We build small collaborative robot arms and are renewing the supply of gearing for one of their joints.
We need a sealed strain wave (harmonic drive) gear unit with its own output bearing and a solid input shaft, supplied without a motor.

1. Volume: 3,000 a year, in steady call-offs.
2. Ratio: 60:1 with the housing held.
3. Output torque: 7.8 N m rated and 54 N m momentary, in a collision. Our 100 W servo gives 0.32 N m rated at the input.
4. Input speed: 3,500 rpm on average, 8,500 rpm at most, both ways and without end stops.
5. The unit alone carries the arm: 74 N m of tilting moment, or at rest a push of 8.6 kN along the axis, one at a time.
6. Backlash at the output: 30 arcseconds at most.
7. Housing side: eight M3 bolts pass through the unit, equally spaced on a 64 mm circle. Our housings centre it on 74 h7 at its input end or 70 h7 at its output end.
8. Output side: pilot 36 h7, 2.5 mm high; eight M3 bolts on a 44 mm circle in four pairs, 30° apart within a pair and 60° between pairs.
9. All our bolts are grade 12.9 and clamp with at least 3.4 kN each.
10. Input shaft: 6 h6 for 14 mm, with a flat 0.5 mm deep and 11 mm long; its tip stands 15 mm beyond the housing face.
11. Length from the housing face to the far end: 40 mm at most. Mass: 0.65 kg at most.
12. Surroundings: 0 to 40 °C, any attitude, no splashing water. It is greased once for life, and nothing may leak into the arm. No cable passes through.
13. This is a premium component: accuracy and life come before price.
14. The maker should be a precision gear and bearing firm with milling, turning, grinding, heat treatment and gear cutting down to module 0.3, and suppliers of castings, forgings, mouldings, sheet metal, coatings and catalogue parts.

---

### What the joint does to the gear

The input needs 7.8 / 60 = 0.13 N m before losses. The servo gives 0.32 N m, so any efficiency above 41% will do. The hard cases are the 54 N m collision, the 74 N m tilt and the 8.6 kN push.

The bolt circles fix the room. Inside the housing bolts 64 − 3.5 = 60.5 mm is free; the output bolts occupy 40.5 to 47.5 mm. Teeth, output bearing and seal share what is left, within 40 mm of length.

### Four choices that shape the unit

| Question | Taken | Weighed against it | Why it loses |
|---|---|---|---|
| Flexspline | Hat, with an outward brim under the housing bolts | Cup, bolted at its bottom | Six M4 bolts at 6 kN need a 20 mm circle for 54 N m. Their heads reach 27 mm and leave 3.5 mm of diaphragm in a 33.9 mm bore; the hat has 10 mm |
| Output bearing | One row of crossed rollers, running in our own rings | Two thin ball bearings | Round the output bolts even the thinnest metric catalogue size, 50 × 62 × 6, is too large for 60.5 mm |
| Getting the rollers in | Solid rings, with a plugged loading hole | Split outer ring | Its preload would follow the customer's bolt tightening |
| Module | 0.3 | 0.35 | 120 teeth give a 42 mm pitch circle, which cuts into the output bolts |

### 118 teeth inside 120

The flexspline stands still and the circular spline turns with the output. A difference of two teeth gives 120 / 2 = 60. At module 0.3 the pitch circles are 35.4 and 36 mm.

The cam moves the wall out and in by 0.27 mm at the balls. A flexspline tip then reaches a radius of 17.79 + 0.27 = 18.06 mm, past the circular spline's tips at 17.75, so the teeth engage 0.31 mm deep. On the short axis they clear by 0.23 mm.

The tube bends into a cone, so the flexspline's tooth spaces deepen by 0.05 mm over the last 4 mm toward the mouth. The teeth are slim, with full round roots, because the rim bends there.

### A wall thin enough to bend and strong enough for 54 N m

The tube is 0.21 mm thick. In a collision its shear stress is 54,000 / (2π × 17.06² × 0.21) = 141 MPa. The rim under the teeth is 0.375 mm, thinning to 0.325 mm at the mouth. The wave strains it by 3 × 0.27 × 0.375 / (2 × 17.14²) = 0.052%, or 107 MPa before the notch effect of the roots.

The diaphragm is waisted from 0.25 to 0.17 mm, so that it follows the tube's coning. I estimate 280 MPa at the tooth roots in service, against an endurance limit of about 380 for polished steel. This is to be tested.

### Wave generator

Cam and shaft are one piece, so no fit between them adds runout. A bought flexible ball bearing, its rings and balls of vacuum-remelted steel, sits on the cam. A 698 bearing in the cover and a 695 in the flange carry the shaft and take its thrust both ways, estimated at 120 N at most. A chosen shim leaves 0.05 mm of end float.

### Crossed rollers

There are 42 rollers of 3 × 2.9 mm on a 50 mm circle. Every second one is crossed, so 21 take a push one way: 8,600 / (21 × sin 45°) = 579 N each. On 2.4 mm of bearing length that gives about 2,400 MPa of contact pressure, below the usual static limit of 4,000. The tilt gives 2 × 74,000 / (21 × 25 × sin 45°) = 399 N on the worst roller.

Rollers and spacers enter through a 5 mm radial hole in the inner ring. Its plug is ground together with the raceway. Under the 8.6 kN push a roller drives the plug inward with 410 N, and its 2 mm pin takes that in double shear at 65 MPa.

### Clamping and centring

The customer's bolts carry the torque by friction. The output side is the weaker: 8 × 3,400 × 0.15 × 0.022 = 90 N m. Tilting adds 4 × 74,000 / (8 × 44) = 841 N to the worst output bolt, well below its clamping force.

Our own eight M3 screws only keep the unit together. Cover, circular spline and flange are pressed on their pilots with 0.015 mm of grip, so no play in these joints sets the cam off centre until heat takes that grip. One dowel clocks each stack.

### Keeping the grease in

The flange is closed. A 49 × 58 × 5 lip seal runs on the inner ring and an 8 × 18 × 4 seal on the shaft, at π × 8 × 8,500 / 60,000 = 3.6 m/s, which suits nitrile. Four O-rings close the static joints. The unit has no cables or hoses.

### Pieces

| Piece | Material | Process, and what it asks of the shape |
|---|---|---|
| Outer and inner ring | 100Cr6 | Turned from tube, raceways induction hardened and ground; a relief at each apex |
| Loading plug | 100Cr6 | Turned, hardened, ground in its ring |
| Roller spacer | PA6 | Injection moulded; both saddles open along the pull |
| Flexspline | 42CrMo4, quenched and tempered | Forged, turned thin, hobbed, polished; teeth open at the mouth |
| Circular spline | 42CrMo4 | Turned, teeth broached right through, pilots ground true to them |
| Input shaft | C45 | Turned, cam milled, journals ground; reliefs at the shoulders |
| Cage retainer | 42CrMo4 | Turned, seat ground flat |
| Input cover, output flange | 6061-T6 | Turned, milled, anodised |

Cover and flange hold about 32 cm³ of metal. In steel they would add 32 × (7.85 − 2.7) = 165 g and break the mass limit. Bearings, rollers, seals, O-rings, shim, pins and screws are bought.

### Order of assembly and service

1. Feed rollers and spacers through the hole, then fit plug, pin and main seal.
2. Press the circular spline on the inner ring and the flange on the spline, each with its O-ring. The inner ring stands on the anvil, so that no roller takes the force. Fit the flange screws.
3. Fit seal, dowel, O-ring and flexspline to the cover, then ease in the finished wave generator, which springs the flexspline oval.
4. Choose the shim, grease the unit and lower the output half on, turning the input until both lobes mesh. Press on the outer ring's face and fit the cover screws.

The mesh closes out of sight, so every unit is run in and its starting torque checked over a whole turn. Service is by exchange of the unit.

### Check against the brief

| Target | Verdict |
|---|---|
| 3,000 a year | To be tested: loading 84 small pieces per bearing is slow handwork, and a timed trial must show how many hands it needs |
| Ratio 60 | Met: 120 / 2 |
| 7.8 N m rated | Not met: in ordinary bearing steel I expect only about half of the flexible bearing's catalogue life at this torque. Its rings and balls are therefore of vacuum-remelted steel, at a higher price, and a life test at 7.8 N m must still show that this makes up the missing half |
| 54 N m momentary | Clamping met at 90 N m; flexspline to be tested, estimated at 570 MPa at the knee with thrust, against a yield of about 900 |
| 0.32 N m servo | To be tested; about 0.18 N m expected |
| 3,500 / 8,500 rpm | To be tested for heat |
| 74 N m tilt | Contact pressure met, about 2,000 MPa; raceway core to be tested |
| 8.6 kN push | Contact pressure met, about 2,400 MPa; raceway core and loading plug to be tested |
| Backlash 30 arcseconds | To be tested; 20 expected |
| Bolts, pilots, shaft | Met, but for two points. The 6 h6 is missed: a grinding relief at its inner end and the chamfer at its tip leave 14 − 0.7 − 0.5 = 12.8 mm, and the buyer must be asked whether that will do. For the 74 mm pilot, see the note below |
| 40 mm length | Met: 35.5 mm |
| 0.65 kg | Met: about 0.5 kg |
| 0 to 40 °C, sealed | Leakage and grease life to be tested; the seal lands of the shaft, plain C45 so far, and of the inner ring, so far hardened only at its raceway, must first be hardened to at least 45 HRC |
| Premium: accuracy and life before price | Running accuracy and the output bearing's life under tilt are still to be worked out; price not costed |

Weak spots that stay open:

- The outer ring spreads the cover's lip by about 0.015 mm, which would take it past 74 h7. The lip is therefore turned to 73.9 mm, and only 4 − 0.5 = 3.5 mm, behind the chamfer at the housing face, centre the unit at that end. The buyer hasn't yet said whether this is long enough.
- At 40 °C the aluminium lip outgrows the steel ring by about 0.016 mm. Its grip is then gone, and the bolts alone hold the centring. The flange's skirt follows at about 45 °C, which a hard-worked unit can reach. Both grips must be raised to suit the running temperature, once that is measured.
- The flexspline is polished, not shot peened, which leaves less fatigue margin. If the fatigue test falls short, peening must be added.
- The cam is finish milled, so cams are gauged and graded.
- The robot's controller must keep collisions under 54 N m; the buyer has still to confirm that it does.

design.py (build123d, millimetres) builds the pieces and their assembly, and ends with product, the parts list, where each made piece names the folder of its shop programs. Its other words: bodies: what moves as one, the first standing still; joins: how the copies of a body hold; joints: a tree, each at 0 in the pose drawn; flexible: thin and springy; couples: gears, screws, belts and cables; order: each copy with the way it comes from, and how far; show: about six seconds of the product at work; stands: false if it is held, hung or bolted down; mounted: what a wall, door or bench holds; planet: wheels on a carrier; bends: pressed aside as the other moves; part_of: the larger machine; carries: the load of its use; yearly: how many are made in a year; spec: the ratings, loads, sizes and flows of such a product.

FILE: design.py
"""Sealed hat-type strain wave gear unit, size 14, ratio 60, with a solid input shaft."""

from math import atan, cos, degrees, pi, radians, sin, sqrt, tan

from build123d import *


# Edges and fits
CHAMFER = 0.5  # outer edges and lead-ins
BREAK = 0.3  # small edges and lead-ins
DEBURR = 0.15  # mouths of the bolt holes
MOUTH = 0.25  # mouths of the holes in the output flange
CORNER = 0.3  # inside corners at the output pilot
PILOT_GRIP = 0.015  # cover, circular spline and flange are pressed lightly on their pilots, so that no play sets the cam off centre
BRIM_PLAY = 0.02  # of the flexspline in the cover's lip
JOURNAL_OVER, BORE_UNDER = 0.003, 0.005  # k5 journals in bores of 0/-0.008: the C3 bearings keep 0.01 of clearance; seats JS6

# Screws, pins and bolt holes
M3, M3_PITCH, M3_CORE, M3_CLEAR = 3, 0.5, 2.5, 3.4
BOLT_HOLE = 3.5  # for the user's M3 bolts
THREAD_DEPTH, CORE_DEPTH = 5, 6.5  # M3 holes in the bearing rings
HOUSING_PCD, HOUSING_HOLES = 64, 8
OUTPUT_PCD, OUTPUT_PLACES = 44, 12
HOUSING_ANGLES = [k * 360 / HOUSING_HOLES for k in range(HOUSING_HOLES)]
OUTPUT_ANGLES = [(k + 0.5) * 360 / OUTPUT_PLACES for k in range(OUTPUT_PLACES)]
FLANGE_SCREW_ANGLES = OUTPUT_ANGLES[::3]
COVER_SCREW_ANGLES = [a + 180 / HOUSING_HOLES for a in HOUSING_ANGLES[::2]]
FLANGE_SCREW_L, COVER_SCREW_L = 12, 8
PIN_D, PIN_CLEAR = 2, 2.1  # ISO 2338 m6 pins, pressed in one piece and free in those that they clock
HOUSING_DOWEL_ANGLE, HOUSING_DOWEL_L, DOWEL_SUNK = 67.5, 10, 0.5  # clocks cover, brim and outer ring
OUTPUT_DOWEL_ANGLE, OUTPUT_DOWEL_L = 60, 12  # clocks inner ring, circular spline and flange
RING_DOWEL_DEPTH, OUTPUT_DOWEL_DEPTH = 4.7, 3.5

# Gearing: the circular spline has two teeth more than the flexspline
MODULE = 0.3
FLEX_TEETH, SPLINE_TEETH = 118, 120  # as many as this module gives on the size 14 flexspline
RATIO = SPLINE_TEETH / (SPLINE_TEETH - FLEX_TEETH)  # 60 with the housing held, 59 with the flange held
WAVE = 0.9 * MODULE  # the cam bends the wall out and in by this much at the balls: 0.32 at the mouth, 0.23 at the teeth's far end
# The flanks follow the teeth's path within 0.005 over 16 to 37 degrees of each lobe; the hob cuts no double arc
PRESSURE_ANGLE = 25
FLEX_ADDENDUM, FLEX_THINNING = 0.09, 0.15  # short, slim teeth with a wide round root, where the rim bends
LEAD_SINK, LEAD_L = 0.05, 4  # the tube bends into a cone: the teeth sink toward the mouth, so that their flanks close along the whole face
SPLINE_SPACE = 0.294  # on the pitch circle, for no backlash on the bent flexspline
SPLINE_ADDENDUM, SPLINE_DEDENDUM = 0.25, 0.18
TIP_EASE, TIP_EASE_H = 0.04, 0.1  # arcs at the circular spline's tips: teeth enter 0.03 clear or more, twice the wind-up at 54 N m
FLEX_PITCH_D, SPLINE_PITCH_D = MODULE * FLEX_TEETH, MODULE * SPLINE_TEETH
FLEX_TIP_D, FLEX_ROOT_D = FLEX_PITCH_D + 2 * FLEX_ADDENDUM, FLEX_PITCH_D - 2.5 * MODULE
SPLINE_TIP_D, SPLINE_ROOT_D = SPLINE_PITCH_D - 2 * SPLINE_ADDENDUM, SPLINE_PITCH_D + 2 * SPLINE_DEDENDUM

# O-rings (bore, cord) and their face grooves (mean diameter, width, depth), 25% squeeze
BRIM_ORING, BRIM_GROOVE = (56, 1), (57.4, 1.5, 0.75)
SPLINE_ORING, SPLINE_GROOVE = (38.5, 0.6), (39, 1, 0.45)  # a step in the inner ring's bore, closed by the spigot
FLANGE_ORING, FLANGE_GROOVE = (37.1, 0.6), (38.1, 1, 0.45)  # over the unbroken land between tooth gaps and bolt holes

# Lip seals and ball bearings (bore, outside, width)
MAIN_SEAL = (49, 58, 5)
INPUT_SEAL = (8, 18, 4)
SEAL_SUNK = 0.2  # below the face of its bore
SEAL_GRIP, LIP_GRIP = 0.25, 0.5  # on the diameter: ISO 6194 rubber case in an H8 bore, and lip on its land
SEAL_RIM, SEAL_CHANNEL, SEAL_CHANNEL_DEPTH = 1.1, 1.5, 0.4  # ring channel in the main seal's face
SEAL_NOTCHES, SEAL_NOTCH_L, SEAL_NOTCH_W, SEAL_TURN = 12, 3, 1.3, 13  # moulded notches along the floor of that channel
LOWER_BEARING = (8, 19, 6)  # 698, clearance C3
UPPER_BEARING = (5, 13, 4)  # 695, clearance C3
SHIM_BORE, SHIM_D, SHIM_T = 10.5, 12.8, 0.45  # takes the wave generator's thrust, 120 N at most, into the flange
END_FLOAT = 0.05  # of the input shaft, set by the choice of shim

# Crossed roller bearing
RING_D, RING_H = 69.99, 14.1  # outer ring; 70 h7 pilot for the robot's housing
RING_ROOM = 0.3  # the outer ring stands clear of the diaphragm
INNER_D, INNER_BORE = MAIN_SEAL[0], 38  # bore
INNER_RISE = 1  # the inner ring stands clear of the diaphragm
ROLLER_PCD, ROLLERS, ROLLER_D, ROLLER_L = 50, 42, 3, 2.9
RING_GAP = 0.3  # between the rings, so that 2.4 of each roller's length bears
RING_BORE, RIB_D, RIB_H = ROLLER_PCD + RING_GAP, ROLLER_PCD - RING_GAP, 7.2  # the inner raceway and its loading hole lie in a rib under the seal
RACE_Z = 4.9  # roller centres above the outer ring's underside
PRELOAD = 0.002  # on each roller, set by the choice of their grade
RACE_HALF = (ROLLER_D - PRELOAD) / sqrt(2)  # from a roller's centre to the apex of either raceway
RELIEF_W, RELIEF_DEPTH = 0.5, 0.2  # grinding relief at each apex
GREASE_D, GREASE_H = 55, 1  # grease room behind the main seal
SPACER_W, SPACER_R, SPACER_WEB, SADDLE_R, SPACER_HOLE = 2.5, 0.6, 0.7, 1.6, 1  # the whole train has 1.1 of play, for loading and swelling
INNER_RACE_Z = RACE_Z - INNER_RISE
PLUG_D, PLUG_PLAY = 5, 0.005  # the rollers are loaded through a radial hole in the inner ring
PLUG_LEAD, TRAIN_PUSH = 1.2, 0.45  # degrees from the last roller to that hole, and how far its neighbours give way to it
PLUG_PIN_R, PLUG_PIN_L, PLUG_PIN_DEPTH, PUNCH_HOLE = 21, 10, 11, 1.2  # the pin seals its hole, and is punched out from above
PLUG_PIN_HOLE = PIN_D - 0.02  # in the ring: no shoulder keeps this pin off the diaphragm, so it is tight at all tolerances

# Flexspline, at the free round shape in which it is made; the wave generator springs it oval
FLEX_BORE, FLEX_H, TUBE_T = 33.9, 23.2, 0.21
BRIM_BORE, BRIM_T = 54, 2.4
# The wide, waisted diaphragm takes the tube's coning with 190 MPa at the knee, half of what the polished steel endures
DIAPHRAGM_T, WAIST_T = 0.25, 0.17
DIAPHRAGM = [(37.5, DIAPHRAGM_T), (42, WAIST_T), (48, WAIST_T), (51.5, DIAPHRAGM_T)]  # diameter, thickness
KNEE_R, BRIM_R = 1.5, 1  # where the diaphragm meets tube and brim
FLEX_FACE, FLEX_TAPER = 6, 2  # width of the teeth, with the balls under their middle, and their run-out

# Circular spline
SPLINE_D, SPLINE_H = 50, 6
SPIGOT_H = 2  # centres it in the inner ring

# Wave generator
CAM_D, CAM_PLAY = 25.07, 0.01  # bore of the flexible bearing, and its clearance on the cam
CAM_MAJOR_R, CAM_MINOR_R = CAM_D / 2 + WAVE, CAM_D / 2 - WAVE - CAM_PLAY  # the ring lies on both lobes, and its clearance between them
FLEX_INNER_W, FLEX_OUTER_W = 6.35, 6.1
BALLS, BALL_D, BALL_GROOVE_R, BALL_GROOVE_DEPTH = 23, 3.5, 1.8, 0.3
BALL_PCD = (CAM_D + FLEX_BORE) / 2
BALL_SUNK = 3.3  # ball centres below the flexspline's mouth
CAGE_T, CAGE_BACK, CAGE_PRONG, CAGE_POCKET = 1.2, 2.8, 0.8, 3.6
RETAINER_D, RETAINER_T, RETAINER_HUB_D, RETAINER_BORE = 30, 0.8, 7, 5.1  # keeps ring and cage on the cam

# Input cover
COVER_D, COVER_H = 74, 9  # h7 pilot for the robot's housing
COVER_T = 4
LIP_D = 73.9  # the outer ring spreads the lip, which so stays clear of the housing; the pilot is the cover's floor
LIP_BORE = RING_D - PILOT_GRIP  # centres both the brim and the outer ring
BRIM_D = LIP_BORE - BRIM_PLAY
BOSS_D, BOSS_H, WEB_BORE = 30, 11.5, 16  # carries seal and bearing inside the flexspline
HEAD_POCKET_D, HEAD_POCKET_DEPTH = 6, 1.9  # for the button heads

# Output flange
FLANGE_D, FLANGE_T, SKIRT_H = 54, 5.5, 2.5
PILOT_D, PILOT_BORE, PILOT_H = 36, 31, 2.5  # h7 pilot for the driven link
RECESS_DEPTH = 4
CONE_D, CONE_TOP_D, CONE_H = 18, 13, 2.5
COUNTERBORE_D, COUNTERBORE_DEPTH = 6.2, 3.3
ROOM_D, ROOM_H, POCKET_H = 35.4, 1, 5.3  # room for the wave generator and the flexspline's mouth, and the bearing's pocket

# Input shaft
SHAFT_OUT = 15  # beyond the cover
END_D, END_L, FLAT_DEPTH, FLAT_L = 6, 14, 0.5, 11  # 6 h6 for a pulley or coupling
SEAL_LAND_D, SEAL_LEAD = INPUT_SEAL[0] - 0.02, 1
SHOULDER_D, SHOULDER_H, BODY_D = 10.5, 1, 20
COLLAR_D, COLLAR_H, COLLAR_R = 27, 1.2, 1
UNDERCUT_W, UNDERCUT_DEPTH = 0.7, 0.15  # grinding reliefs at the shoulders
CENTRE_D = 2  # 60 degree centre holes

# Heights in the unit, from the tip of the input shaft
Z_COVER = SHAFT_OUT
Z_FLEX = Z_COVER + COVER_T
Z_RING = Z_FLEX + BRIM_T
Z_INNER = Z_RING + INNER_RISE
Z_ROLLERS = Z_RING + RACE_Z
Z_SPLINE = Z_INNER + RING_H
Z_FLANGE = Z_SPLINE + SPLINE_H
Z_FACE = Z_FLANGE + FLANGE_T
Z_BALLS = Z_FLEX + FLEX_H - BALL_SUNK
Z_CAM, Z_RETAINER = Z_BALLS - FLEX_INNER_W / 2, Z_BALLS + FLEX_INNER_W / 2
Z_CAM_TOP = Z_RETAINER - 0.1  # the retainer bears on the bearing's ring, not on the cam
Z_SHOULDER = Z_COVER + BOSS_H
Z_LOWER_BEARING = Z_SHOULDER - LOWER_BEARING[2]
SHAFT_L = Z_FLANGE + POCKET_H - END_FLOAT - SHIM_T
Z_UPPER_BEARING = SHAFT_L - UPPER_BEARING[2]

OUTPUT_TURN = 49
INPUT_TURN = OUTPUT_TURN * RATIO % 360  # the cam's major axis lies where the teeth are in line

UP = (Align.CENTER, Align.CENTER, Align.MIN)
FLIP = Rot(180, 0, 0)


def polar(d, angle):
    """The point at that angle on a circle of diameter d."""
    return d / 2 * cos(radians(angle)), d / 2 * sin(radians(angle))


def spots(d, angles, z=0):
    """Places on a bolt circle."""
    return [Pos(*polar(d, a), z) for a in angles]


def rims(part, *where):
    """The round edges of a part at each (diameter, height)."""
    circles = part.edges().filter_by(GeomType.CIRCLE)
    return [e for e in circles if any(abs(2 * e.radius - d) < 0.001 and abs(e.arc_center.Z - z) < 0.001 for d, z in where)]


def band(mean_d, width, z):
    """A ring-shaped sketch at height z."""
    return Pos(0, 0, z) * Face(Wire.make_circle((mean_d + width) / 2), [Wire.make_circle((mean_d - width) / 2)])


def flex_space():
    """One tooth space of the flexspline on the x axis: straight flanks, within 0.002 of the hob's involute, and a full round root."""
    angle, root, out = radians(PRESSURE_ANGLE), FLEX_ROOT_D / 2, FLEX_TIP_D / 2 + MODULE
    half = lambda r: pi * MODULE / 4 + FLEX_THINNING / 2 + (r - FLEX_PITCH_D / 2) * tan(angle)
    foot = root + half(root) * cos(angle)
    with BuildSketch(mode=Mode.PRIVATE) as space:
        with BuildLine():
            Polyline((foot, -half(foot)), (out, -half(out)), (out, half(out)), (foot, half(foot)))
            ThreePointArc((foot, half(foot)), (root, 0), (foot, -half(foot)))
        make_face()
    return space.sketch


def spline_flank(side):
    """One flank of the circular spline's tooth space on the x axis: the root, then three points of the arc that eases the tip."""
    knee = SPLINE_TIP_D / 2 + TIP_EASE_H
    half = lambda r: SPLINE_SPACE / 2 - (r - SPLINE_PITCH_D / 2) * tan(radians(PRESSURE_ANGLE)) + TIP_EASE * (max(knee - r, 0) / TIP_EASE_H) ** 2
    return [(r, side * half(r)) for r in (SPLINE_ROOT_D / 2, knee, knee - TIP_EASE_H / 2, knee - 1.1 * TIP_EASE_H)]


def spline_space():
    """One tooth space of the circular spline."""
    left, right = spline_flank(1), spline_flank(-1)
    with BuildSketch(mode=Mode.PRIVATE) as space:
        with BuildLine():
            Polyline(right[1], right[0], left[0], left[1])
            ThreePointArc(*left[1:])
            Line(left[-1], right[-1])
            ThreePointArc(*right[:0:-1])
        make_face()
    return space.sketch


def raceway(side, z):
    """Section of a 90 degree raceway with its relief: side 1 in the outer ring, -1 in the inner."""
    r, w = ROLLER_PCD / 2, RELIEF_W / 2
    half = [(r, RACE_HALF), (r + side * (RACE_HALF - w), w), (r + side * (RACE_HALF + RELIEF_DEPTH), w)]
    return [(x, z + h) for x, h in half] + [(x, z - h) for x, h in reversed(half)]


def blind_hole(*steps):
    """A hole below z = 0 in steps of (diameter, depth), ending in the drill's point."""
    tops = [0, *(depth for _, depth in steps)]
    wall = [point for (d, depth), top in zip(steps, tops) for point in ((d / 2, -top), (d / 2, -depth))]
    section = [(0, 0), *wall, (0, -tops[-1] - steps[-1][0] / 2 / tan(radians(59)))]
    return Solid.revolve(Face(Wire.make_polygon([(r, 0, z) for r, z in section])), 360, Axis.Z)


def make_input_cover():
    """Origin: middle of the mounting face."""
    with BuildPart() as cover:
        Cylinder(COVER_D / 2, COVER_T, align=UP)
        with Locations((0, 0, COVER_T)):
            Cylinder(LIP_D / 2, COVER_H - COVER_T, align=UP)
            Cylinder(LIP_BORE / 2, COVER_H, align=UP, mode=Mode.SUBTRACT)
        Cylinder(BOSS_D / 2, BOSS_H, align=UP)
        # Seal bore from outside, bearing seat from inside, and a web between them
        Cylinder(WEB_BORE / 2, BOSS_H, align=UP, mode=Mode.SUBTRACT)
        Cylinder(INPUT_SEAL[1] / 2, INPUT_SEAL[2] + SEAL_SUNK, align=UP, mode=Mode.SUBTRACT)
        with Locations((0, 0, BOSS_H)):
            Hole(LOWER_BEARING[1] / 2, LOWER_BEARING[2])
        chamfer(rims(cover, (COVER_D, 0), (LIP_D, COVER_H), (LIP_BORE, COVER_H), (BOSS_D, BOSS_H), (INPUT_SEAL[1], 0), (LOWER_BEARING[1], BOSS_H)), CHAMFER)
        extrude(band(*BRIM_GROOVE[:2], COVER_T), -BRIM_GROOVE[2], mode=Mode.SUBTRACT)
        with Locations(spots(HOUSING_PCD, HOUSING_ANGLES)):
            Cylinder(BOLT_HOLE / 2, COVER_T, align=UP, mode=Mode.SUBTRACT)
        with Locations(spots(HOUSING_PCD, [HOUSING_DOWEL_ANGLE])):
            Cylinder(PIN_D / 2, COVER_T, align=UP, mode=Mode.SUBTRACT)
        chamfer(rims(cover, (BOLT_HOLE, 0), (PIN_D, 0)), DEBURR)
        with Locations(spots(HOUSING_PCD, COVER_SCREW_ANGLES)):
            Cylinder(M3_CLEAR / 2, COVER_T, align=UP, mode=Mode.SUBTRACT)
            Cylinder(HEAD_POCKET_D / 2, HEAD_POCKET_DEPTH, align=UP, mode=Mode.SUBTRACT)
    return cover.part


def make_flexspline():
    """Origin: underside of the brim. Brim, diaphragm, tube and teeth are one piece."""
    bore, tube, tip, brim = FLEX_BORE / 2, FLEX_BORE / 2 + TUBE_T, FLEX_TIP_D / 2, BRIM_D / 2
    under, teeth = BRIM_T - DIAPHRAGM_T, FLEX_H - FLEX_FACE
    with BuildPart() as gap:
        for z, sink in ((teeth - FLEX_TAPER, 0), (FLEX_H - LEAD_L, 0), (FLEX_H, LEAD_SINK)):
            with BuildSketch(Plane.XY.offset(z)):
                with Locations((-sink, 0)):
                    add(flex_space())
        loft(ruled=True)
    with BuildPart() as flex:
        with BuildSketch(Plane.XZ):
            Polygon((BRIM_BORE / 2, 0), (brim, 0), (brim, BRIM_T), (tube, BRIM_T), (tube, teeth - FLEX_TAPER), (tip, teeth), (tip, FLEX_H), (bore, FLEX_H),
                    (bore, under), *((d / 2, BRIM_T - t) for d, t in DIAPHRAGM), (BRIM_BORE / 2, under), align=None)
        revolve(axis=Axis.Z)
        fillet(rims(flex, (2 * tube, BRIM_T)), KNEE_R)
        fillet(rims(flex, (FLEX_BORE, under)), KNEE_R + TUBE_T)
        fillet(rims(flex, (BRIM_BORE, under)), BRIM_R)
        chamfer(rims(flex, (BRIM_D, 0), (BRIM_D, BRIM_T), (BRIM_BORE, 0)), BREAK)
        chamfer(rims(flex, (FLEX_TIP_D, FLEX_H), (FLEX_BORE, FLEX_H)), DEBURR)
        with Locations(spots(HOUSING_PCD, HOUSING_ANGLES)):
            Hole(BOLT_HOLE / 2)
        with Locations(spots(HOUSING_PCD, COVER_SCREW_ANGLES)):
            Hole(M3_CLEAR / 2)
        with Locations(spots(HOUSING_PCD, [HOUSING_DOWEL_ANGLE])):
            Hole(PIN_CLEAR / 2)
        with PolarLocations(0, FLEX_TEETH, 180 / FLEX_TEETH):
            add(gap.part, mode=Mode.SUBTRACT)
    return flex.part


def make_outer_ring():
    """Origin: the face on the brim."""
    seat = MAIN_SEAL[2] + SEAL_SUNK
    with BuildPart() as ring:
        Cylinder(RING_D / 2, RING_H, align=UP)
        Hole(RING_BORE / 2)
        Cylinder(BRIM_BORE / 2, RING_ROOM, align=UP, mode=Mode.SUBTRACT)
        with Locations((0, 0, RING_H)):
            CounterBoreHole(GREASE_D / 2, MAIN_SEAL[1] / 2, seat, seat + GREASE_H)
        chamfer(rims(ring, (RING_D, 0), (RING_D, RING_H), (MAIN_SEAL[1], RING_H), (RING_BORE, RING_ROOM)), BREAK)
        with BuildSketch(Plane.XZ):
            Polygon(*raceway(1, RACE_Z), align=None)
        revolve(axis=Axis.Z, mode=Mode.SUBTRACT)
        extrude(band(*BRIM_GROOVE[:2], 0), BRIM_GROOVE[2], mode=Mode.SUBTRACT)
        with Locations(spots(HOUSING_PCD, HOUSING_ANGLES)):
            Hole(BOLT_HOLE / 2)
        chamfer(rims(ring, (BOLT_HOLE, RING_H)), DEBURR)
        with Locations([p * FLIP for p in spots(HOUSING_PCD, COVER_SCREW_ANGLES)]):
            add(blind_hole((M3, THREAD_DEPTH), (M3_CORE, CORE_DEPTH)), mode=Mode.SUBTRACT)
        with Locations(Pos(*polar(HOUSING_PCD, HOUSING_DOWEL_ANGLE)) * FLIP):
            add(blind_hole((PIN_CLEAR, RING_DOWEL_DEPTH)), mode=Mode.SUBTRACT)
    return ring.part


def make_inner_ring():
    """Origin: the face toward the diaphragm. The loading hole lies on +x."""
    with BuildPart() as ring:
        Cylinder(INNER_D / 2, RING_H, align=UP)
        Cylinder(RIB_D / 2, RIB_H, align=UP)
        with Locations((0, 0, RING_H)):
            CounterBoreHole(INNER_BORE / 2, (SPLINE_GROOVE[0] + SPLINE_GROOVE[1]) / 2, SPLINE_GROOVE[2])
        chamfer(rims(ring, (RIB_D, 0), (INNER_D, RING_H), (INNER_BORE, 0), (INNER_BORE, RING_H - SPLINE_GROOVE[2])), BREAK)
        with BuildSketch(Plane.XZ):
            Polygon(*raceway(-1, INNER_RACE_Z), align=None)
        revolve(axis=Axis.Z, mode=Mode.SUBTRACT)
        with Locations(Pos(0, 0, INNER_RACE_Z) * Rot(0, 90, 0)):
            Cylinder(PLUG_D / 2, INNER_D, align=UP, mode=Mode.SUBTRACT)
        with Locations(Pos(PLUG_PIN_R, 0) * FLIP):
            add(blind_hole((PLUG_PIN_HOLE, PLUG_PIN_DEPTH)), mode=Mode.SUBTRACT)
            Hole(PUNCH_HOLE / 2)
        with Locations(spots(OUTPUT_PCD, OUTPUT_ANGLES, RING_H)):
            add(blind_hole((M3, THREAD_DEPTH), (M3_CORE, CORE_DEPTH)), mode=Mode.SUBTRACT)
        with Locations(spots(OUTPUT_PCD, [OUTPUT_DOWEL_ANGLE], RING_H)):
            add(blind_hole((PIN_CLEAR, OUTPUT_DOWEL_DEPTH)), mode=Mode.SUBTRACT)
    return ring.part


def make_loading_plug():
    """Origin: the bearing's centre, with x on the bearing's axis. Its end is a stretch of the raceway, ground flush; the hole's wall and the pin bear the rollers' load."""
    with BuildPart() as plug:
        with Locations((0, 0, INNER_BORE / 2)):
            Cylinder((PLUG_D - PLUG_PLAY) / 2, (RIB_D - INNER_BORE) / 2, align=UP)
        chamfer(plug.faces().sort_by(Axis.Z)[-1].edges(), BREAK)
        with BuildSketch(Plane.ZX):
            Polygon(*raceway(-1, 0), align=None)
        revolve(axis=Axis.X, mode=Mode.SUBTRACT)
        with Locations(Pos(0, 0, PLUG_PIN_R) * Rot(0, 90, 0)):
            Cylinder(PIN_D / 2, 2 * PLUG_D, mode=Mode.SUBTRACT)
    return plug.part


def make_roller_spacer():
    """Origin: middle of the web, z along the raceway. Its two saddles cross like the rollers."""
    with BuildPart() as spacer:
        with BuildSketch():
            RectangleRounded(SPACER_W, SPACER_W, SPACER_R)
            Circle(SPACER_HOLE / 2, mode=Mode.SUBTRACT)
        extrude(amount=SPACER_WEB / 2 + SADDLE_R / 4, both=True)
        with Locations((0, 0, SPACER_WEB / 2 + SADDLE_R)):
            Cylinder(SADDLE_R, 2 * SPACER_W, rotation=(90, 0, 0), mode=Mode.SUBTRACT)
        with Locations((0, 0, -SPACER_WEB / 2 - SADDLE_R)):
            Cylinder(SADDLE_R, 2 * SPACER_W, rotation=(0, 90, 0), mode=Mode.SUBTRACT)
    return spacer.part


def make_circular_spline():
    """Origin: the face on the inner ring."""
    outside, spigot = SPLINE_D + PILOT_GRIP, INNER_BORE + PILOT_GRIP
    with BuildPart() as spline:
        Cylinder(outside / 2, SPLINE_H, align=UP)
        with Locations((0, 0, -SPIGOT_H)):
            Cylinder(spigot / 2, SPIGOT_H, align=UP)
        Hole(SPLINE_TIP_D / 2)
        chamfer(rims(spline, (outside, 0), (outside, SPLINE_H), (spigot, -SPIGOT_H), (SPLINE_TIP_D, -SPIGOT_H), (SPLINE_TIP_D, SPLINE_H)), BREAK)
        with Locations(spots(OUTPUT_PCD, OUTPUT_ANGLES)):
            Hole(BOLT_HOLE / 2)
        with Locations(spots(OUTPUT_PCD, [OUTPUT_DOWEL_ANGLE])):
            Hole(PIN_D / 2)
        chamfer(rims(spline, (PIN_D, SPLINE_H)), DEBURR)
        with BuildSketch(Plane.XY.offset(-SPIGOT_H)):
            with PolarLocations(0, SPLINE_TEETH):
                add(spline_space())
        extrude(amount=SPIGOT_H + SPLINE_H, mode=Mode.SUBTRACT)
    return spline.part


def make_output_flange():
    """Origin: the face on the circular spline."""
    top = FLANGE_T + PILOT_H
    floor = top - RECESS_DEPTH
    with BuildPart() as flange:
        with Locations((0, 0, -SKIRT_H)):
            Cylinder(FLANGE_D / 2, SKIRT_H + FLANGE_T, align=UP)
            Cylinder(SPLINE_D / 2, SKIRT_H, align=UP, mode=Mode.SUBTRACT)
        Cylinder(PILOT_D / 2, top, align=UP)
        with Locations((0, 0, top)):
            Hole(PILOT_BORE / 2, RECESS_DEPTH)
        with Locations((0, 0, floor)):
            Cone(CONE_D / 2, CONE_TOP_D / 2, CONE_H, align=UP)
        # Room for the wave generator, chamfered out past the flexspline's teeth, which its thrust lifts; the bearing's pocket under the cone
        Cylinder(ROOM_D / 2, ROOM_H, align=UP, mode=Mode.SUBTRACT)
        Cylinder(UPPER_BEARING[1] / 2, POCKET_H, align=UP, mode=Mode.SUBTRACT)
        chamfer(rims(flange, (FLANGE_D, FLANGE_T), (FLANGE_D, -SKIRT_H), (PILOT_D, top), (PILOT_BORE, top), (ROOM_D, 0)), CHAMFER)
        chamfer(rims(flange, (SPLINE_D, -SKIRT_H), (UPPER_BEARING[1], ROOM_H)), BREAK)
        fillet(rims(flange, (PILOT_D, FLANGE_T), (PILOT_BORE, floor)), CORNER)
        extrude(band(*FLANGE_GROOVE[:2], 0), FLANGE_GROOVE[2], mode=Mode.SUBTRACT)
        with Locations(spots(OUTPUT_PCD, OUTPUT_ANGLES)):
            Hole(BOLT_HOLE / 2)
        with Locations(spots(OUTPUT_PCD, FLANGE_SCREW_ANGLES, FLANGE_T)):
            Hole(COUNTERBORE_D / 2, COUNTERBORE_DEPTH)
        chamfer(rims(flange, (BOLT_HOLE, FLANGE_T), (COUNTERBORE_D, FLANGE_T)), MOUTH)
        with Locations(Pos(*polar(OUTPUT_PCD, OUTPUT_DOWEL_ANGLE)) * FLIP):
            add(blind_hole((PIN_CLEAR, OUTPUT_DOWEL_DEPTH)), mode=Mode.SUBTRACT)
    return flange.part


def make_input_shaft():
    """Origin: the tip. Shaft and cam are one piece, with the cam's major axis on x."""
    lower, upper = LOWER_BEARING[0] + JOURNAL_OVER, UPPER_BEARING[0] + JOURNAL_OVER
    steps = [(END_D, 0), (SEAL_LAND_D, END_L), (lower, Z_LOWER_BEARING), (SHOULDER_D, Z_SHOULDER),
             (BODY_D, Z_SHOULDER + SHOULDER_H), (COLLAR_D, Z_CAM - COLLAR_H), (upper, Z_CAM), (0, SHAFT_L)]
    with BuildPart() as shaft:
        for (d, z), (_, z_next) in zip(steps, steps[1:]):
            with Locations((0, 0, z)):
                Cylinder(d / 2, z_next - z, align=UP)
        chamfer(rims(shaft, (END_D, 0), (BODY_D, Z_SHOULDER + SHOULDER_H)), CHAMFER)
        chamfer(rims(shaft, (upper, SHAFT_L), (COLLAR_D, Z_CAM - COLLAR_H)), BREAK)
        fillet(rims(shaft, (BODY_D, Z_CAM - COLLAR_H)), COLLAR_R)
        # 20 degree lead-in for the seal's lip
        chamfer(rims(shaft, (SEAL_LAND_D, END_L)), SEAL_LEAD * tan(radians(20)), SEAL_LEAD, reference=shaft.faces().filter_by_position(Axis.Z, END_L - 0.01, END_L + 0.01)[0])
        with BuildSketch(Plane.XY.offset(Z_CAM)):
            Ellipse(CAM_MAJOR_R, CAM_MINOR_R)
        extrude(amount=Z_CAM_TOP - Z_CAM)
        chamfer(shaft.edges().filter_by(GeomType.ELLIPSE).sort_by(Axis.Z)[-1], BREAK)
        for d, z in ((END_D, END_L - UNDERCUT_W), (lower, Z_SHOULDER - UNDERCUT_W), (upper, Z_CAM_TOP)):
            extrude(band(d, 2 * UNDERCUT_DEPTH, z), UNDERCUT_W, mode=Mode.SUBTRACT)
        with Locations(Pos(), Pos(0, 0, SHAFT_L) * FLIP):
            Cone(CENTRE_D / 2, 0, CENTRE_D / 2 / tan(radians(30)), align=UP, mode=Mode.SUBTRACT)
        with Locations((END_D - FLAT_DEPTH, 0)):
            Box(END_D, END_D, FLAT_L, align=UP, mode=Mode.SUBTRACT)
    return shaft.part


def make_cage_retainer():
    """Origin: the face on the flexible bearing's inner ring. The upper ball bearing holds it down."""
    with BuildPart() as retainer:
        Cylinder(RETAINER_D / 2, RETAINER_T, align=UP)
        Cylinder(RETAINER_HUB_D / 2, Z_UPPER_BEARING - Z_RETAINER, align=UP)
        Hole(RETAINER_BORE / 2)
        chamfer(rims(retainer, (RETAINER_D, RETAINER_T)), BREAK)
    return retainer.part


def make_flexible_inner_ring():
    """Bought; oval as it sits on the cam. Origin: the plane of the balls."""
    bore, shoulder = CAM_D / 2, (BALL_PCD - BALL_D) / 2 + BALL_GROOVE_DEPTH
    lip = sqrt(BALL_GROOVE_R**2 - (BALL_GROOVE_R - BALL_GROOVE_DEPTH) ** 2)
    with BuildPart() as ring:
        with BuildSketch():
            Ellipse(shoulder + WAVE, shoulder - WAVE)
        extrude(amount=FLEX_INNER_W / 2, both=True)
        Box(FLEX_BORE, FLEX_BORE, 2 * lip, mode=Mode.SUBTRACT)
        for z, r in ((-lip, shoulder), (0, shoulder - BALL_GROOVE_DEPTH), (lip, shoulder)):
            with BuildSketch(Plane.XY.offset(z)):
                Ellipse(r + WAVE, r - WAVE)
        loft()
        with BuildSketch():
            Ellipse(bore + WAVE, bore - WAVE)
        extrude(amount=FLEX_INNER_W, both=True, mode=Mode.SUBTRACT)
    return ring.part


def make_flexible_outer_ring():
    """Bought; at its free round shape, like the flexspline that it bends. Origin: the plane of the balls."""
    race = (BALL_PCD + BALL_D) / 2
    with BuildPart() as ring:
        Cylinder(FLEX_BORE / 2, FLEX_OUTER_W)
        Hole(race - BALL_GROOVE_DEPTH)
        Torus(race - BALL_GROOVE_R, BALL_GROOVE_R, mode=Mode.SUBTRACT)
        chamfer(rims(ring, (FLEX_BORE, FLEX_OUTER_W / 2), (FLEX_BORE, -FLEX_OUTER_W / 2)), BREAK)
    return ring.part


def make_flexible_cage():
    """Bought; a nylon crown with its back toward the retainer. Origin: the plane of the balls."""
    with BuildPart() as cage:
        extrude(band(BALL_PCD, CAGE_T, -CAGE_PRONG), CAGE_PRONG + CAGE_BACK)
        with PolarLocations(BALL_PCD / 2, BALLS):
            Cylinder(CAGE_POCKET / 2, BALL_D, rotation=(0, 90, 0), mode=Mode.SUBTRACT)
    return cage.part


def make_ball():
    with BuildPart() as ball:
        Sphere(BALL_D / 2)
    return ball.part


def make_roller():
    with BuildPart() as roller:
        Cylinder(ROLLER_D / 2, ROLLER_L)
        chamfer(roller.edges().filter_by(GeomType.CIRCLE), DEBURR)
    return roller.part


def make_bearing_ring(size, outer):
    """One ring of a bought, shielded ball bearing; shields and balls are one body with the outer ring."""
    bore, d, width = size
    split, shield = bore + 0.32 * (d - bore), bore + 0.72 * (d - bore)
    inside, outside = (split + 0.1, d) if outer else (bore - BORE_UNDER, split)
    with BuildPart() as ring:
        Cylinder(outside / 2, width, align=UP)
        Hole(inside / 2)
        seat = outside if outer else inside
        chamfer(rims(ring, (seat, 0), (seat, width)), BREAK)
        if outer:
            with Locations((0, 0, 0), (0, 0, width)):
                Cylinder(shield / 2, 2 * BREAK, mode=Mode.SUBTRACT)
    return ring.part


def make_lip_seal(size, notched=False):
    """Spring-loaded lip seal with a dust lip, at its free size. Origin: its outer face; the open side lies toward -z."""
    shaft, bore, width = size[0] / 2, (size[1] + SEAL_GRIP) / 2, size[2]
    rim, sunk = size[1] / 2 - SEAL_RIM, -SEAL_CHANNEL_DEPTH
    channel, lip, squeeze = rim - SEAL_CHANNEL, 1.1 - width, LIP_GRIP / 2
    with BuildPart() as seal:
        with BuildSketch(Plane.XZ):
            Polygon((bore, -BREAK), (bore - BREAK, 0), (rim, 0), (rim, sunk), (channel, sunk), (channel, 0), (shaft + 1.3, 0), (shaft + 0.8, -0.5),
                    (shaft, -0.3), (shaft, -0.6), (shaft + 0.6, -1.3), (shaft + 0.6, lip + 1.2), (shaft - squeeze, lip), (shaft + 0.5, lip - 0.7),
                    (shaft + 1.2, lip - 0.7), (shaft + 1.3, -1.3), (rim, -1.3), (rim, -width), (bore - CHAMFER, -width), (bore, CHAMFER - width), align=None)
            with Locations((shaft + 1.6, lip + 0.2)):
                Circle(0.6)  # garter spring
        revolve(axis=Axis.Z)
        if notched:
            with BuildSketch():
                with PolarLocations(channel + SEAL_CHANNEL / 2, SEAL_NOTCHES):
                    Rectangle(SEAL_NOTCH_W, SEAL_NOTCH_L)
            extrude(amount=2 * sunk, mode=Mode.SUBTRACT)
    return seal.part


def make_oring(bore, cord):
    with BuildPart() as ring:
        Torus((bore + cord) / 2, cord / 2)
    return ring.part


def make_shim():
    """Bought; it bears on the upper bearing's outer ring only. Origin: its underside."""
    with BuildPart() as shim:
        Cylinder(SHIM_D / 2, SHIM_T, align=UP)
        Hole(SHIM_BORE / 2)
    return shim.part


def make_pin(length):
    """ISO 2338 pin. Origin: its lower end."""
    with BuildPart() as pin:
        Cylinder(PIN_D / 2, length, align=UP)
        chamfer(pin.edges().filter_by(GeomType.CIRCLE), PIN_D / 10)
    return pin.part


def make_screw(d, length, button=False):
    """ISO 4762 cap screw or ISO 7380 button head screw, M3. Origin: under the head."""
    head_d, head_h, key = (5.7, 1.65, 2) if button else (5.5, 3, 2.5)
    floor = 0.4 * head_h
    with BuildPart() as screw:
        Cylinder(head_d / 2, head_h, align=UP)
        fillet(rims(screw, (head_d, head_h)), 0.85 * head_h if button else 0.1 * d)
        with Locations((0, 0, -length)):
            Cylinder(d / 2, length, align=UP)
        chamfer(rims(screw, (d, -length)), 0.12 * d)
        with BuildSketch(Plane.XY.offset(head_h)):
            RegularPolygon(key / 2, 6, major_radius=False)
        extrude(amount=floor - head_h, mode=Mode.SUBTRACT)
        with Locations(Pos(0, 0, floor) * FLIP):
            Cone(0.48 * key, 0, key / 4, align=UP, mode=Mode.SUBTRACT)
    return screw.part

# Rollers and spacers take turns round the raceway, from the last roller to the first spacer that went in
ROLLER_ANGLES = [OUTPUT_TURN - PLUG_LEAD + k * 360 / ROLLERS for k in range(ROLLERS)]
SPACER_ANGLES = [a + 180 / ROLLERS for a in ROLLER_ANGLES]
# Seated in both saddles, a spacer stands square on the shortest line between its rollers' axes
SPACER_TILT = degrees(atan(sin(pi / ROLLERS)))
SPACER_PCD = ROLLER_PCD * cos(pi / ROLLERS) / (1 + sin(pi / ROLLERS) ** 2)
BALL_ANGLES = [k * 360 / BALLS for k in range(BALLS)]

if __name__ == "__main__":
    output, wave = Rot(0, 0, OUTPUT_TURN), Rot(0, 0, INPUT_TURN)
    roller, spacer, ball = make_roller(), make_roller_spacer(), make_ball()
    brim_oring = make_oring(*BRIM_ORING)
    flange_screw, cover_screw = make_screw(M3, FLANGE_SCREW_L), make_screw(M3, COVER_SCREW_L, button=True)
    roller_places = [Rot(0, 0, a) * Pos(ROLLER_PCD / 2, 0, Z_ROLLERS) * Rot(0, 45 + 90 * (k % 2), 0) for k, a in enumerate(ROLLER_ANGLES)]
    spacer_places = [Rot(0, 0, a) * Pos(SPACER_PCD / 2, 0, Z_ROLLERS) * Rot(SPACER_TILT * (-1) ** k, 0, 0) * Rot(0, 45 + 90 * (k % 2), 0) * Rot(90, 0, 0)
                     for k, a in enumerate(SPACER_ANGLES)]
    ball_places = [wave * Pos(*polar(BALL_PCD + 2 * WAVE * cos(radians(2 * a)), a), Z_BALLS) for a in BALL_ANGLES]
    assembly = Compound(children=[
        Pos(0, 0, Z_RING) * make_outer_ring(),  # Outer ring-1
        Pos(0, 0, Z_COVER) * make_input_cover(),  # Input cover-1
        Pos(0, 0, Z_FLEX) * make_flexspline(),  # Flexspline-1
        Pos(0, 0, Z_RING + RING_H - SEAL_SUNK) * Rot(0, 0, SEAL_TURN) * make_lip_seal(MAIN_SEAL, notched=True),  # Main seal-1
        Pos(0, 0, Z_COVER + SEAL_SUNK) * FLIP * make_lip_seal(INPUT_SEAL),  # Input seal-1
        Pos(0, 0, Z_RING + BRIM_GROOVE[2] / 2) * brim_oring,  # Brim O-ring-1
        Pos(0, 0, Z_FLEX - BRIM_GROOVE[2] / 2) * brim_oring,  # Brim O-ring-2
        Pos(*polar(HOUSING_PCD, HOUSING_DOWEL_ANGLE), Z_COVER + DOWEL_SUNK) * make_pin(HOUSING_DOWEL_L),  # Housing dowel-1
        *[p * FLIP * cover_screw for p in spots(HOUSING_PCD, COVER_SCREW_ANGLES, Z_COVER + HEAD_POCKET_DEPTH)],  # Cover screw
        *[p * roller for p in roller_places],  # Roller
        *[p * spacer for p in spacer_places],  # Roller spacer
        output * Pos(0, 0, Z_INNER) * make_inner_ring(),  # Inner ring-1
        output * Pos(0, 0, Z_ROLLERS) * Rot(0, 90, 0) * make_loading_plug(),  # Loading plug-1
        output * Pos(PLUG_PIN_R, 0, Z_INNER) * make_pin(PLUG_PIN_L),  # Plug pin-1
        output * Pos(0, 0, Z_SPLINE) * make_circular_spline(),  # Circular spline-1
        Pos(0, 0, Z_SPLINE - SPLINE_GROOVE[2] / 2) * make_oring(*SPLINE_ORING),  # Spline O-ring-1
        output * Pos(*polar(OUTPUT_PCD, OUTPUT_DOWEL_ANGLE), Z_SPLINE + (SPLINE_H - OUTPUT_DOWEL_L) / 2) * make_pin(OUTPUT_DOWEL_L),  # Output dowel-1
        output * Pos(0, 0, Z_FLANGE) * make_output_flange(),  # Output flange-1
        Pos(0, 0, Z_FLANGE + FLANGE_GROOVE[2] / 2) * make_oring(*FLANGE_ORING),  # Flange O-ring-1
        *[output * p * Rot(0, 0, 45) * flange_screw for p in spots(OUTPUT_PCD, FLANGE_SCREW_ANGLES, Z_FACE - COUNTERBORE_DEPTH)],  # Flange screw
        wave * make_input_shaft(),  # Input shaft-1
        wave * Pos(0, 0, Z_BALLS) * make_flexible_inner_ring(),  # Flexible bearing inner ring-1
        *[p * ball for p in ball_places],  # Flexible bearing ball
        wave * Pos(0, 0, Z_BALLS) * make_flexible_cage(),  # Flexible bearing cage-1
        Pos(0, 0, Z_BALLS) * make_flexible_outer_ring(),  # Flexible bearing outer ring-1
        Pos(0, 0, Z_RETAINER) * make_cage_retainer(),  # Cage retainer-1
        Pos(0, 0, Z_LOWER_BEARING) * make_bearing_ring(LOWER_BEARING, outer=False),  # Lower bearing inner ring-1
        Pos(0, 0, Z_LOWER_BEARING) * make_bearing_ring(LOWER_BEARING, outer=True),  # Lower bearing outer ring-1
        Pos(0, 0, Z_UPPER_BEARING) * make_bearing_ring(UPPER_BEARING, outer=False),  # Upper bearing inner ring-1
        Pos(0, 0, Z_UPPER_BEARING) * make_bearing_ring(UPPER_BEARING, outer=True),  # Upper bearing outer ring-1
        Pos(0, 0, SHAFT_L) * make_shim(),  # Shim-1
    ])


def copies(name, count):
    return [f"{name}-{k + 1}" for k in range(count)]


def loading_steps():
    """Spacers and rollers are fed in turn through the loading hole, each pushing those before it on; both ends of the train give way to the last roller."""
    *train, _ = sorted(zip(ROLLER_ANGLES + SPACER_ANGLES, copies("Roller", ROLLERS) + copies("Roller spacer", ROLLERS)), reverse=True)
    steps = [{"put": [name], "turn": {"at": [0, 0, Z_ROLLERS], "axis": [0, 0, 1], "angle": OUTPUT_TURN - a}, "from": INWARD, "travel": 12} for a, name in train]
    aside = {name: [*polar(2 * TRAIN_PUSH, a + way), 0] for (a, name), way in ((train[0], -90), (train[-1], 90))}
    return steps + [{"put": ["Roller-1"], "from": INWARD, "travel": 12, "aside": aside}]


# The rollers roll on both raceways: their train turns at nearly half the output's speed
TRAIN_RATIO = (1 - ROLLER_D / sqrt(2) / ROLLER_PCD) / 2
ROLLER_RATIO = TRAIN_RATIO * (ROLLER_PCD + ROLLER_D / sqrt(2)) / ROLLER_D
# The roller that went in last stands on the plug's stretch of the inner raceway, the others on the ring's
INNER_RACES = ["Loading plug-1"] + ["Inner ring-1"] * (ROLLERS - 1)
ABOVE, BELOW, INWARD = [0, 0, 1], [0, 0, -1], [*polar(-2, OUTPUT_TURN), 0]
FLEXIBLE_BEARING = "flexible ball bearing 25.07 x 33.9 x 6.35, P4, rings and balls of vacuum-remelted steel"
WAVE_BEARING = ["Flexible bearing inner ring-1", "Flexible bearing cage-1", *copies("Flexible bearing ball", BALLS)]

product = {
    "name": "Sealed hat-type strain wave gear unit, size 14, ratio 60",
    "yearly": 3000,
    "part_of": "robot joint",
    "stands": False,
    "mounted": ["Input cover-1"],
    "pieces": {
        "Outer ring": {"folder": "outer_ring", "material": "bearing steel 100Cr6", "finish": "steel"},
        "Inner ring": {"folder": "inner_ring", "material": "bearing steel 100Cr6", "finish": "steel"},
        "Loading plug": {"folder": "loading_plug", "material": "bearing steel 100Cr6", "finish": "steel"},
        "Roller spacer": {"folder": "roller_spacer", "material": "PA6", "finish": "green plastic"},
        "Flexspline": {"folder": "flexspline", "material": "alloy steel 42CrMo4", "finish": "steel"},
        "Circular spline": {"folder": "circular_spline", "material": "alloy steel 42CrMo4", "finish": "blackened steel"},
        "Input shaft": {"folder": "input_shaft", "material": "steel C45", "finish": "steel"},
        "Cage retainer": {"folder": "cage_retainer", "material": "alloy steel 42CrMo4", "finish": "steel"},
        "Input cover": {"folder": "input_cover", "material": "aluminium 6061-T6", "finish": "aluminium"},
        "Output flange": {"folder": "output_flange", "material": "aluminium 6061-T6", "finish": "aluminium"},
        "Roller": {"bought": "cylindrical bearing roller 3 x 2.9, G2, graded in steps of 0.002", "material": "bearing steel 100Cr6", "finish": "steel"},
        "Flexible bearing inner ring": {"bought": FLEXIBLE_BEARING, "material": "bearing steel 100Cr6", "finish": "steel"},
        "Flexible bearing outer ring": {"bought": FLEXIBLE_BEARING, "material": "bearing steel 100Cr6", "finish": "steel", "flexible": True},
        "Flexible bearing ball": {"bought": FLEXIBLE_BEARING, "material": "bearing steel 100Cr6", "finish": "chrome"},
        "Flexible bearing cage": {"bought": FLEXIBLE_BEARING, "material": "PA6", "finish": "#d8c89a plastic"},
        "Lower bearing inner ring": {"bought": "BEARING 698 C3", "material": "bearing steel 100Cr6", "finish": "steel"},
        "Lower bearing outer ring": {"bought": "BEARING 698 C3", "material": "bearing steel 100Cr6", "finish": "steel"},
        "Upper bearing inner ring": {"bought": "BEARING 695 C3", "material": "bearing steel 100Cr6", "finish": "steel"},
        "Upper bearing outer ring": {"bought": "BEARING 695 C3", "material": "bearing steel 100Cr6", "finish": "steel"},
        "Shim": {"bought": "shim ring 10.5 x 12.8 x 0.45, from a set in steps of 0.05", "material": "spring steel", "finish": "steel"},
        "Main seal": {"bought": "radial shaft lip seal TC 49 x 58 x 5, NBR", "material": "rubber NBR", "finish": "black rubber", "grams": 6},
        "Input seal": {"bought": "radial shaft lip seal TC 8 x 18 x 4, NBR", "material": "rubber NBR", "finish": "black rubber", "grams": 1.5},
        "Brim O-ring": {"bought": "ORING 56x1", "material": "rubber NBR"},
        "Spline O-ring": {"bought": "ORING 38.5x0.6", "material": "rubber NBR"},
        "Flange O-ring": {"bought": "ORING 37.1x0.6", "material": "rubber NBR"},
        "Flange screw": {"bought": "ISO4762 M3x12", "finish": "#666462 steel"},
        "Plug pin": {"bought": "ISO2338 2x10"},
        "Housing dowel": {"bought": "ISO2338 2x10"},
        "Output dowel": {"bought": "ISO2338 2x12"},
        "Cover screw": {"bought": "ISO7380 M3x8", "finish": "blackened steel"},
    },
    "bodies": {
        "housing": ["Outer ring-1", "Input cover-1", "Flexspline-1"],
        "output": ["Inner ring-1", "Loading plug-1", "Plug pin-1", "Circular spline-1", "Spline O-ring-1", "Output dowel-1",
                   "Output flange-1", "Flange O-ring-1", *copies("Flange screw", 4), "Upper bearing outer ring-1", "Shim-1"],
        "roller train": copies("Roller spacer", ROLLERS),
        **{f"roller {k + 1}": [name] for k, name in enumerate(copies("Roller", ROLLERS))},
        "wave generator": ["Input shaft-1", *WAVE_BEARING, "Cage retainer-1", "Lower bearing inner ring-1", "Upper bearing inner ring-1"],
    },
    "joins": [
        ["Main seal-1", "Outer ring-1", "press"],
        ["Input seal-1", "Input cover-1", "press"],
        ["Lower bearing inner ring-1", "Input shaft-1", "press"],
        ["Upper bearing inner ring-1", "Input shaft-1", "press"],
        ["Flexible bearing inner ring-1", "Input shaft-1", "glue"],  # anaerobic retaining compound, against creep on the cam
        ["Input cover-1", "Outer ring-1", "press"],
        ["Circular spline-1", "Inner ring-1", "press"],
        ["Output flange-1", "Circular spline-1", "press"],
        ["Plug pin-1", "Inner ring-1", "press"],
        ["Housing dowel-1", "Input cover-1", "press"],
        ["Output dowel-1", "Circular spline-1", "press"],
    ],
    "joints": [
        {"name": "input", "type": "hinge", "on": "housing", "moves": "wave generator", "at": [0, 0, Z_SHOULDER], "axis": [0, 0, 1]},
        {"name": "output", "type": "hinge", "on": "housing", "moves": "output", "at": [0, 0, Z_ROLLERS], "axis": [0, 0, 1]},
        {"name": "roller train", "type": "hinge", "on": "housing", "moves": "roller train", "at": [0, 0, Z_ROLLERS], "axis": [0, 0, 1]},
        *[{"name": f"roller {k + 1}", "type": "hinge", "on": "roller train", "moves": f"roller {k + 1}", "at": [*polar(ROLLER_PCD, a), Z_ROLLERS],
           "axis": [*polar(sqrt(2) * (1 if k % 2 else -1), a), -1 / sqrt(2)]} for k, a in enumerate(ROLLER_ANGLES)],
    ],
    "couples": [
        {"follows": "output", "drive": "input", "ratio": 1 / RATIO, "between": ["Circular spline-1", "Input shaft-1"]},
        {"follows": "roller train", "drive": "output", "ratio": TRAIN_RATIO, "between": ["Roller-1", "Outer ring-1"], "friction": True, "planet": True},
        *[{"follows": f"roller {k + 1}", "drive": "output", "ratio": ROLLER_RATIO, "between": [name, race], "friction": True, "planet": True}
          for k, (name, race) in enumerate(zip(copies("Roller", ROLLERS), INNER_RACES))],
    ],
    "bends": [["Flexible bearing outer ring-1", name] for name in copies("Flexible bearing ball", BALLS)],
    # Screws and pins go in with anaerobic adhesive, and 5 g of gear grease coat teeth, bearings and lips; neither is drawn
    # These screws only keep the unit together (M3 at 1 N m); the user's 8 + 8 bolts carry the torque by friction, 90 N m at least
    "order": [
        # Output half: circular spline and flange are pressed on with the inner ring's open underside on the anvil
        {"group": "output half", "steps": [
            {"put": ["Outer ring-1"]},
            {"put": ["Inner ring-1"], "from": ABOVE, "travel": 20},  # a stepped nest holds both rings with their raceways level
            *loading_steps(),  # the rollers' grade follows from the gauged raceways
            {"put": ["Loading plug-1"], "from": INWARD, "travel": 10},
            {"put": ["Plug pin-1"], "from": BELOW, "travel": 14},
            {"put": ["Main seal-1"], "from": ABOVE, "travel": 10},
            {"put": ["Spline O-ring-1"], "from": ABOVE, "travel": 6},
            {"group": "spline", "steps": [{"put": ["Circular spline-1"]}, {"put": ["Output dowel-1"], "from": ABOVE, "travel": 12}]},
            {"put": ["@spline"], "from": ABOVE, "travel": 10},  # graded over pins to suit cam and flexspline
            {"group": "flange", "steps": [{"put": ["Output flange-1"]}, {"put": ["Flange O-ring-1"], "from": BELOW, "travel": 6}]},
            {"put": ["@flange"], "from": ABOVE, "travel": 12},
            {"put": copies("Flange screw", 4), "from": ABOVE, "travel": 20},
            {"put": ["Shim-1"], "from": BELOW, "travel": 30},  # chosen from the gauged depths of both halves; grease keeps it in its pocket
            {"put": ["Brim O-ring-1"], "from": BELOW, "travel": 6}]},  # grease keeps it in its groove
        # Input half: the cover lies on the anvil, with the shaft's end through it
        {"put": ["Input cover-1"]},
        {"put": ["Input seal-1"], "from": BELOW, "travel": 8},
        {"put": ["Housing dowel-1"], "from": BELOW, "travel": 14},
        {"put": ["Brim O-ring-2"], "from": ABOVE, "travel": 12},
        {"put": ["Flexspline-1"], "from": ABOVE, "travel": 12},  # the cover's lip centres the brim, and the dowel clocks it
        {"group": "generator", "steps": [
            {"put": ["Input shaft-1"]},
            {"put": ["Lower bearing inner ring-1", "Lower bearing outer ring-1"], "from": BELOW, "travel": 30},
            {"put": [*WAVE_BEARING, "Flexible bearing outer ring-1"], "from": ABOVE, "travel": 15},
            {"put": ["Cage retainer-1"], "from": ABOVE, "travel": 10},
            {"put": ["Upper bearing inner ring-1", "Upper bearing outer ring-1"], "from": ABOVE, "travel": 8}]},
        {"put": ["@generator"], "from": ABOVE, "travel": 46},  # eased into the free mouth, which it springs oval
        # A sleeve over both housing pilots keeps the halves in line, and the teeth slide into mesh at both lobes while the input turns.
        # The ram bears on the outer ring's face, so that the rollers take none of the force that presses it into the cover's lip
        {"put": ["@output half"], "from": ABOVE, "travel": 30},
        {"put": copies("Cover screw", 4), "from": BELOW, "travel": 12},
    ],
    "show": [
        {"move": {"input": 135 * RATIO}, "seconds": 2},
        {"move": {"input": -60 * RATIO}, "seconds": 2.8},
        {"move": {"input": 0}, "seconds": 1.2},
    ],
    "carries": [{"on": ["Output flange-1"], "newtons": 8600}],
    "spec": {
        "size": [COVER_D, COVER_D, Z_FACE + PILOT_H],
        "grams": 560,
        "mates": [["Outer ring-1", f"PCD {HOUSING_PCD}"], ["Output flange-1", f"PCD {OUTPUT_PCD}"]],
        "work": [{"drive": "input", "by": "motor", "out": "output", "travel": 360 / RATIO, "newtons": 7800, "rated": 320}],
        "loads": [{"joint": "output", "newton_metres": 54}, {"on": "Output flange-1", "newtons": 74000 / (Z_FACE - Z_ROLLERS), "way": [1, 0, 0], "at": [0, 0, Z_FACE]}],
    },
}
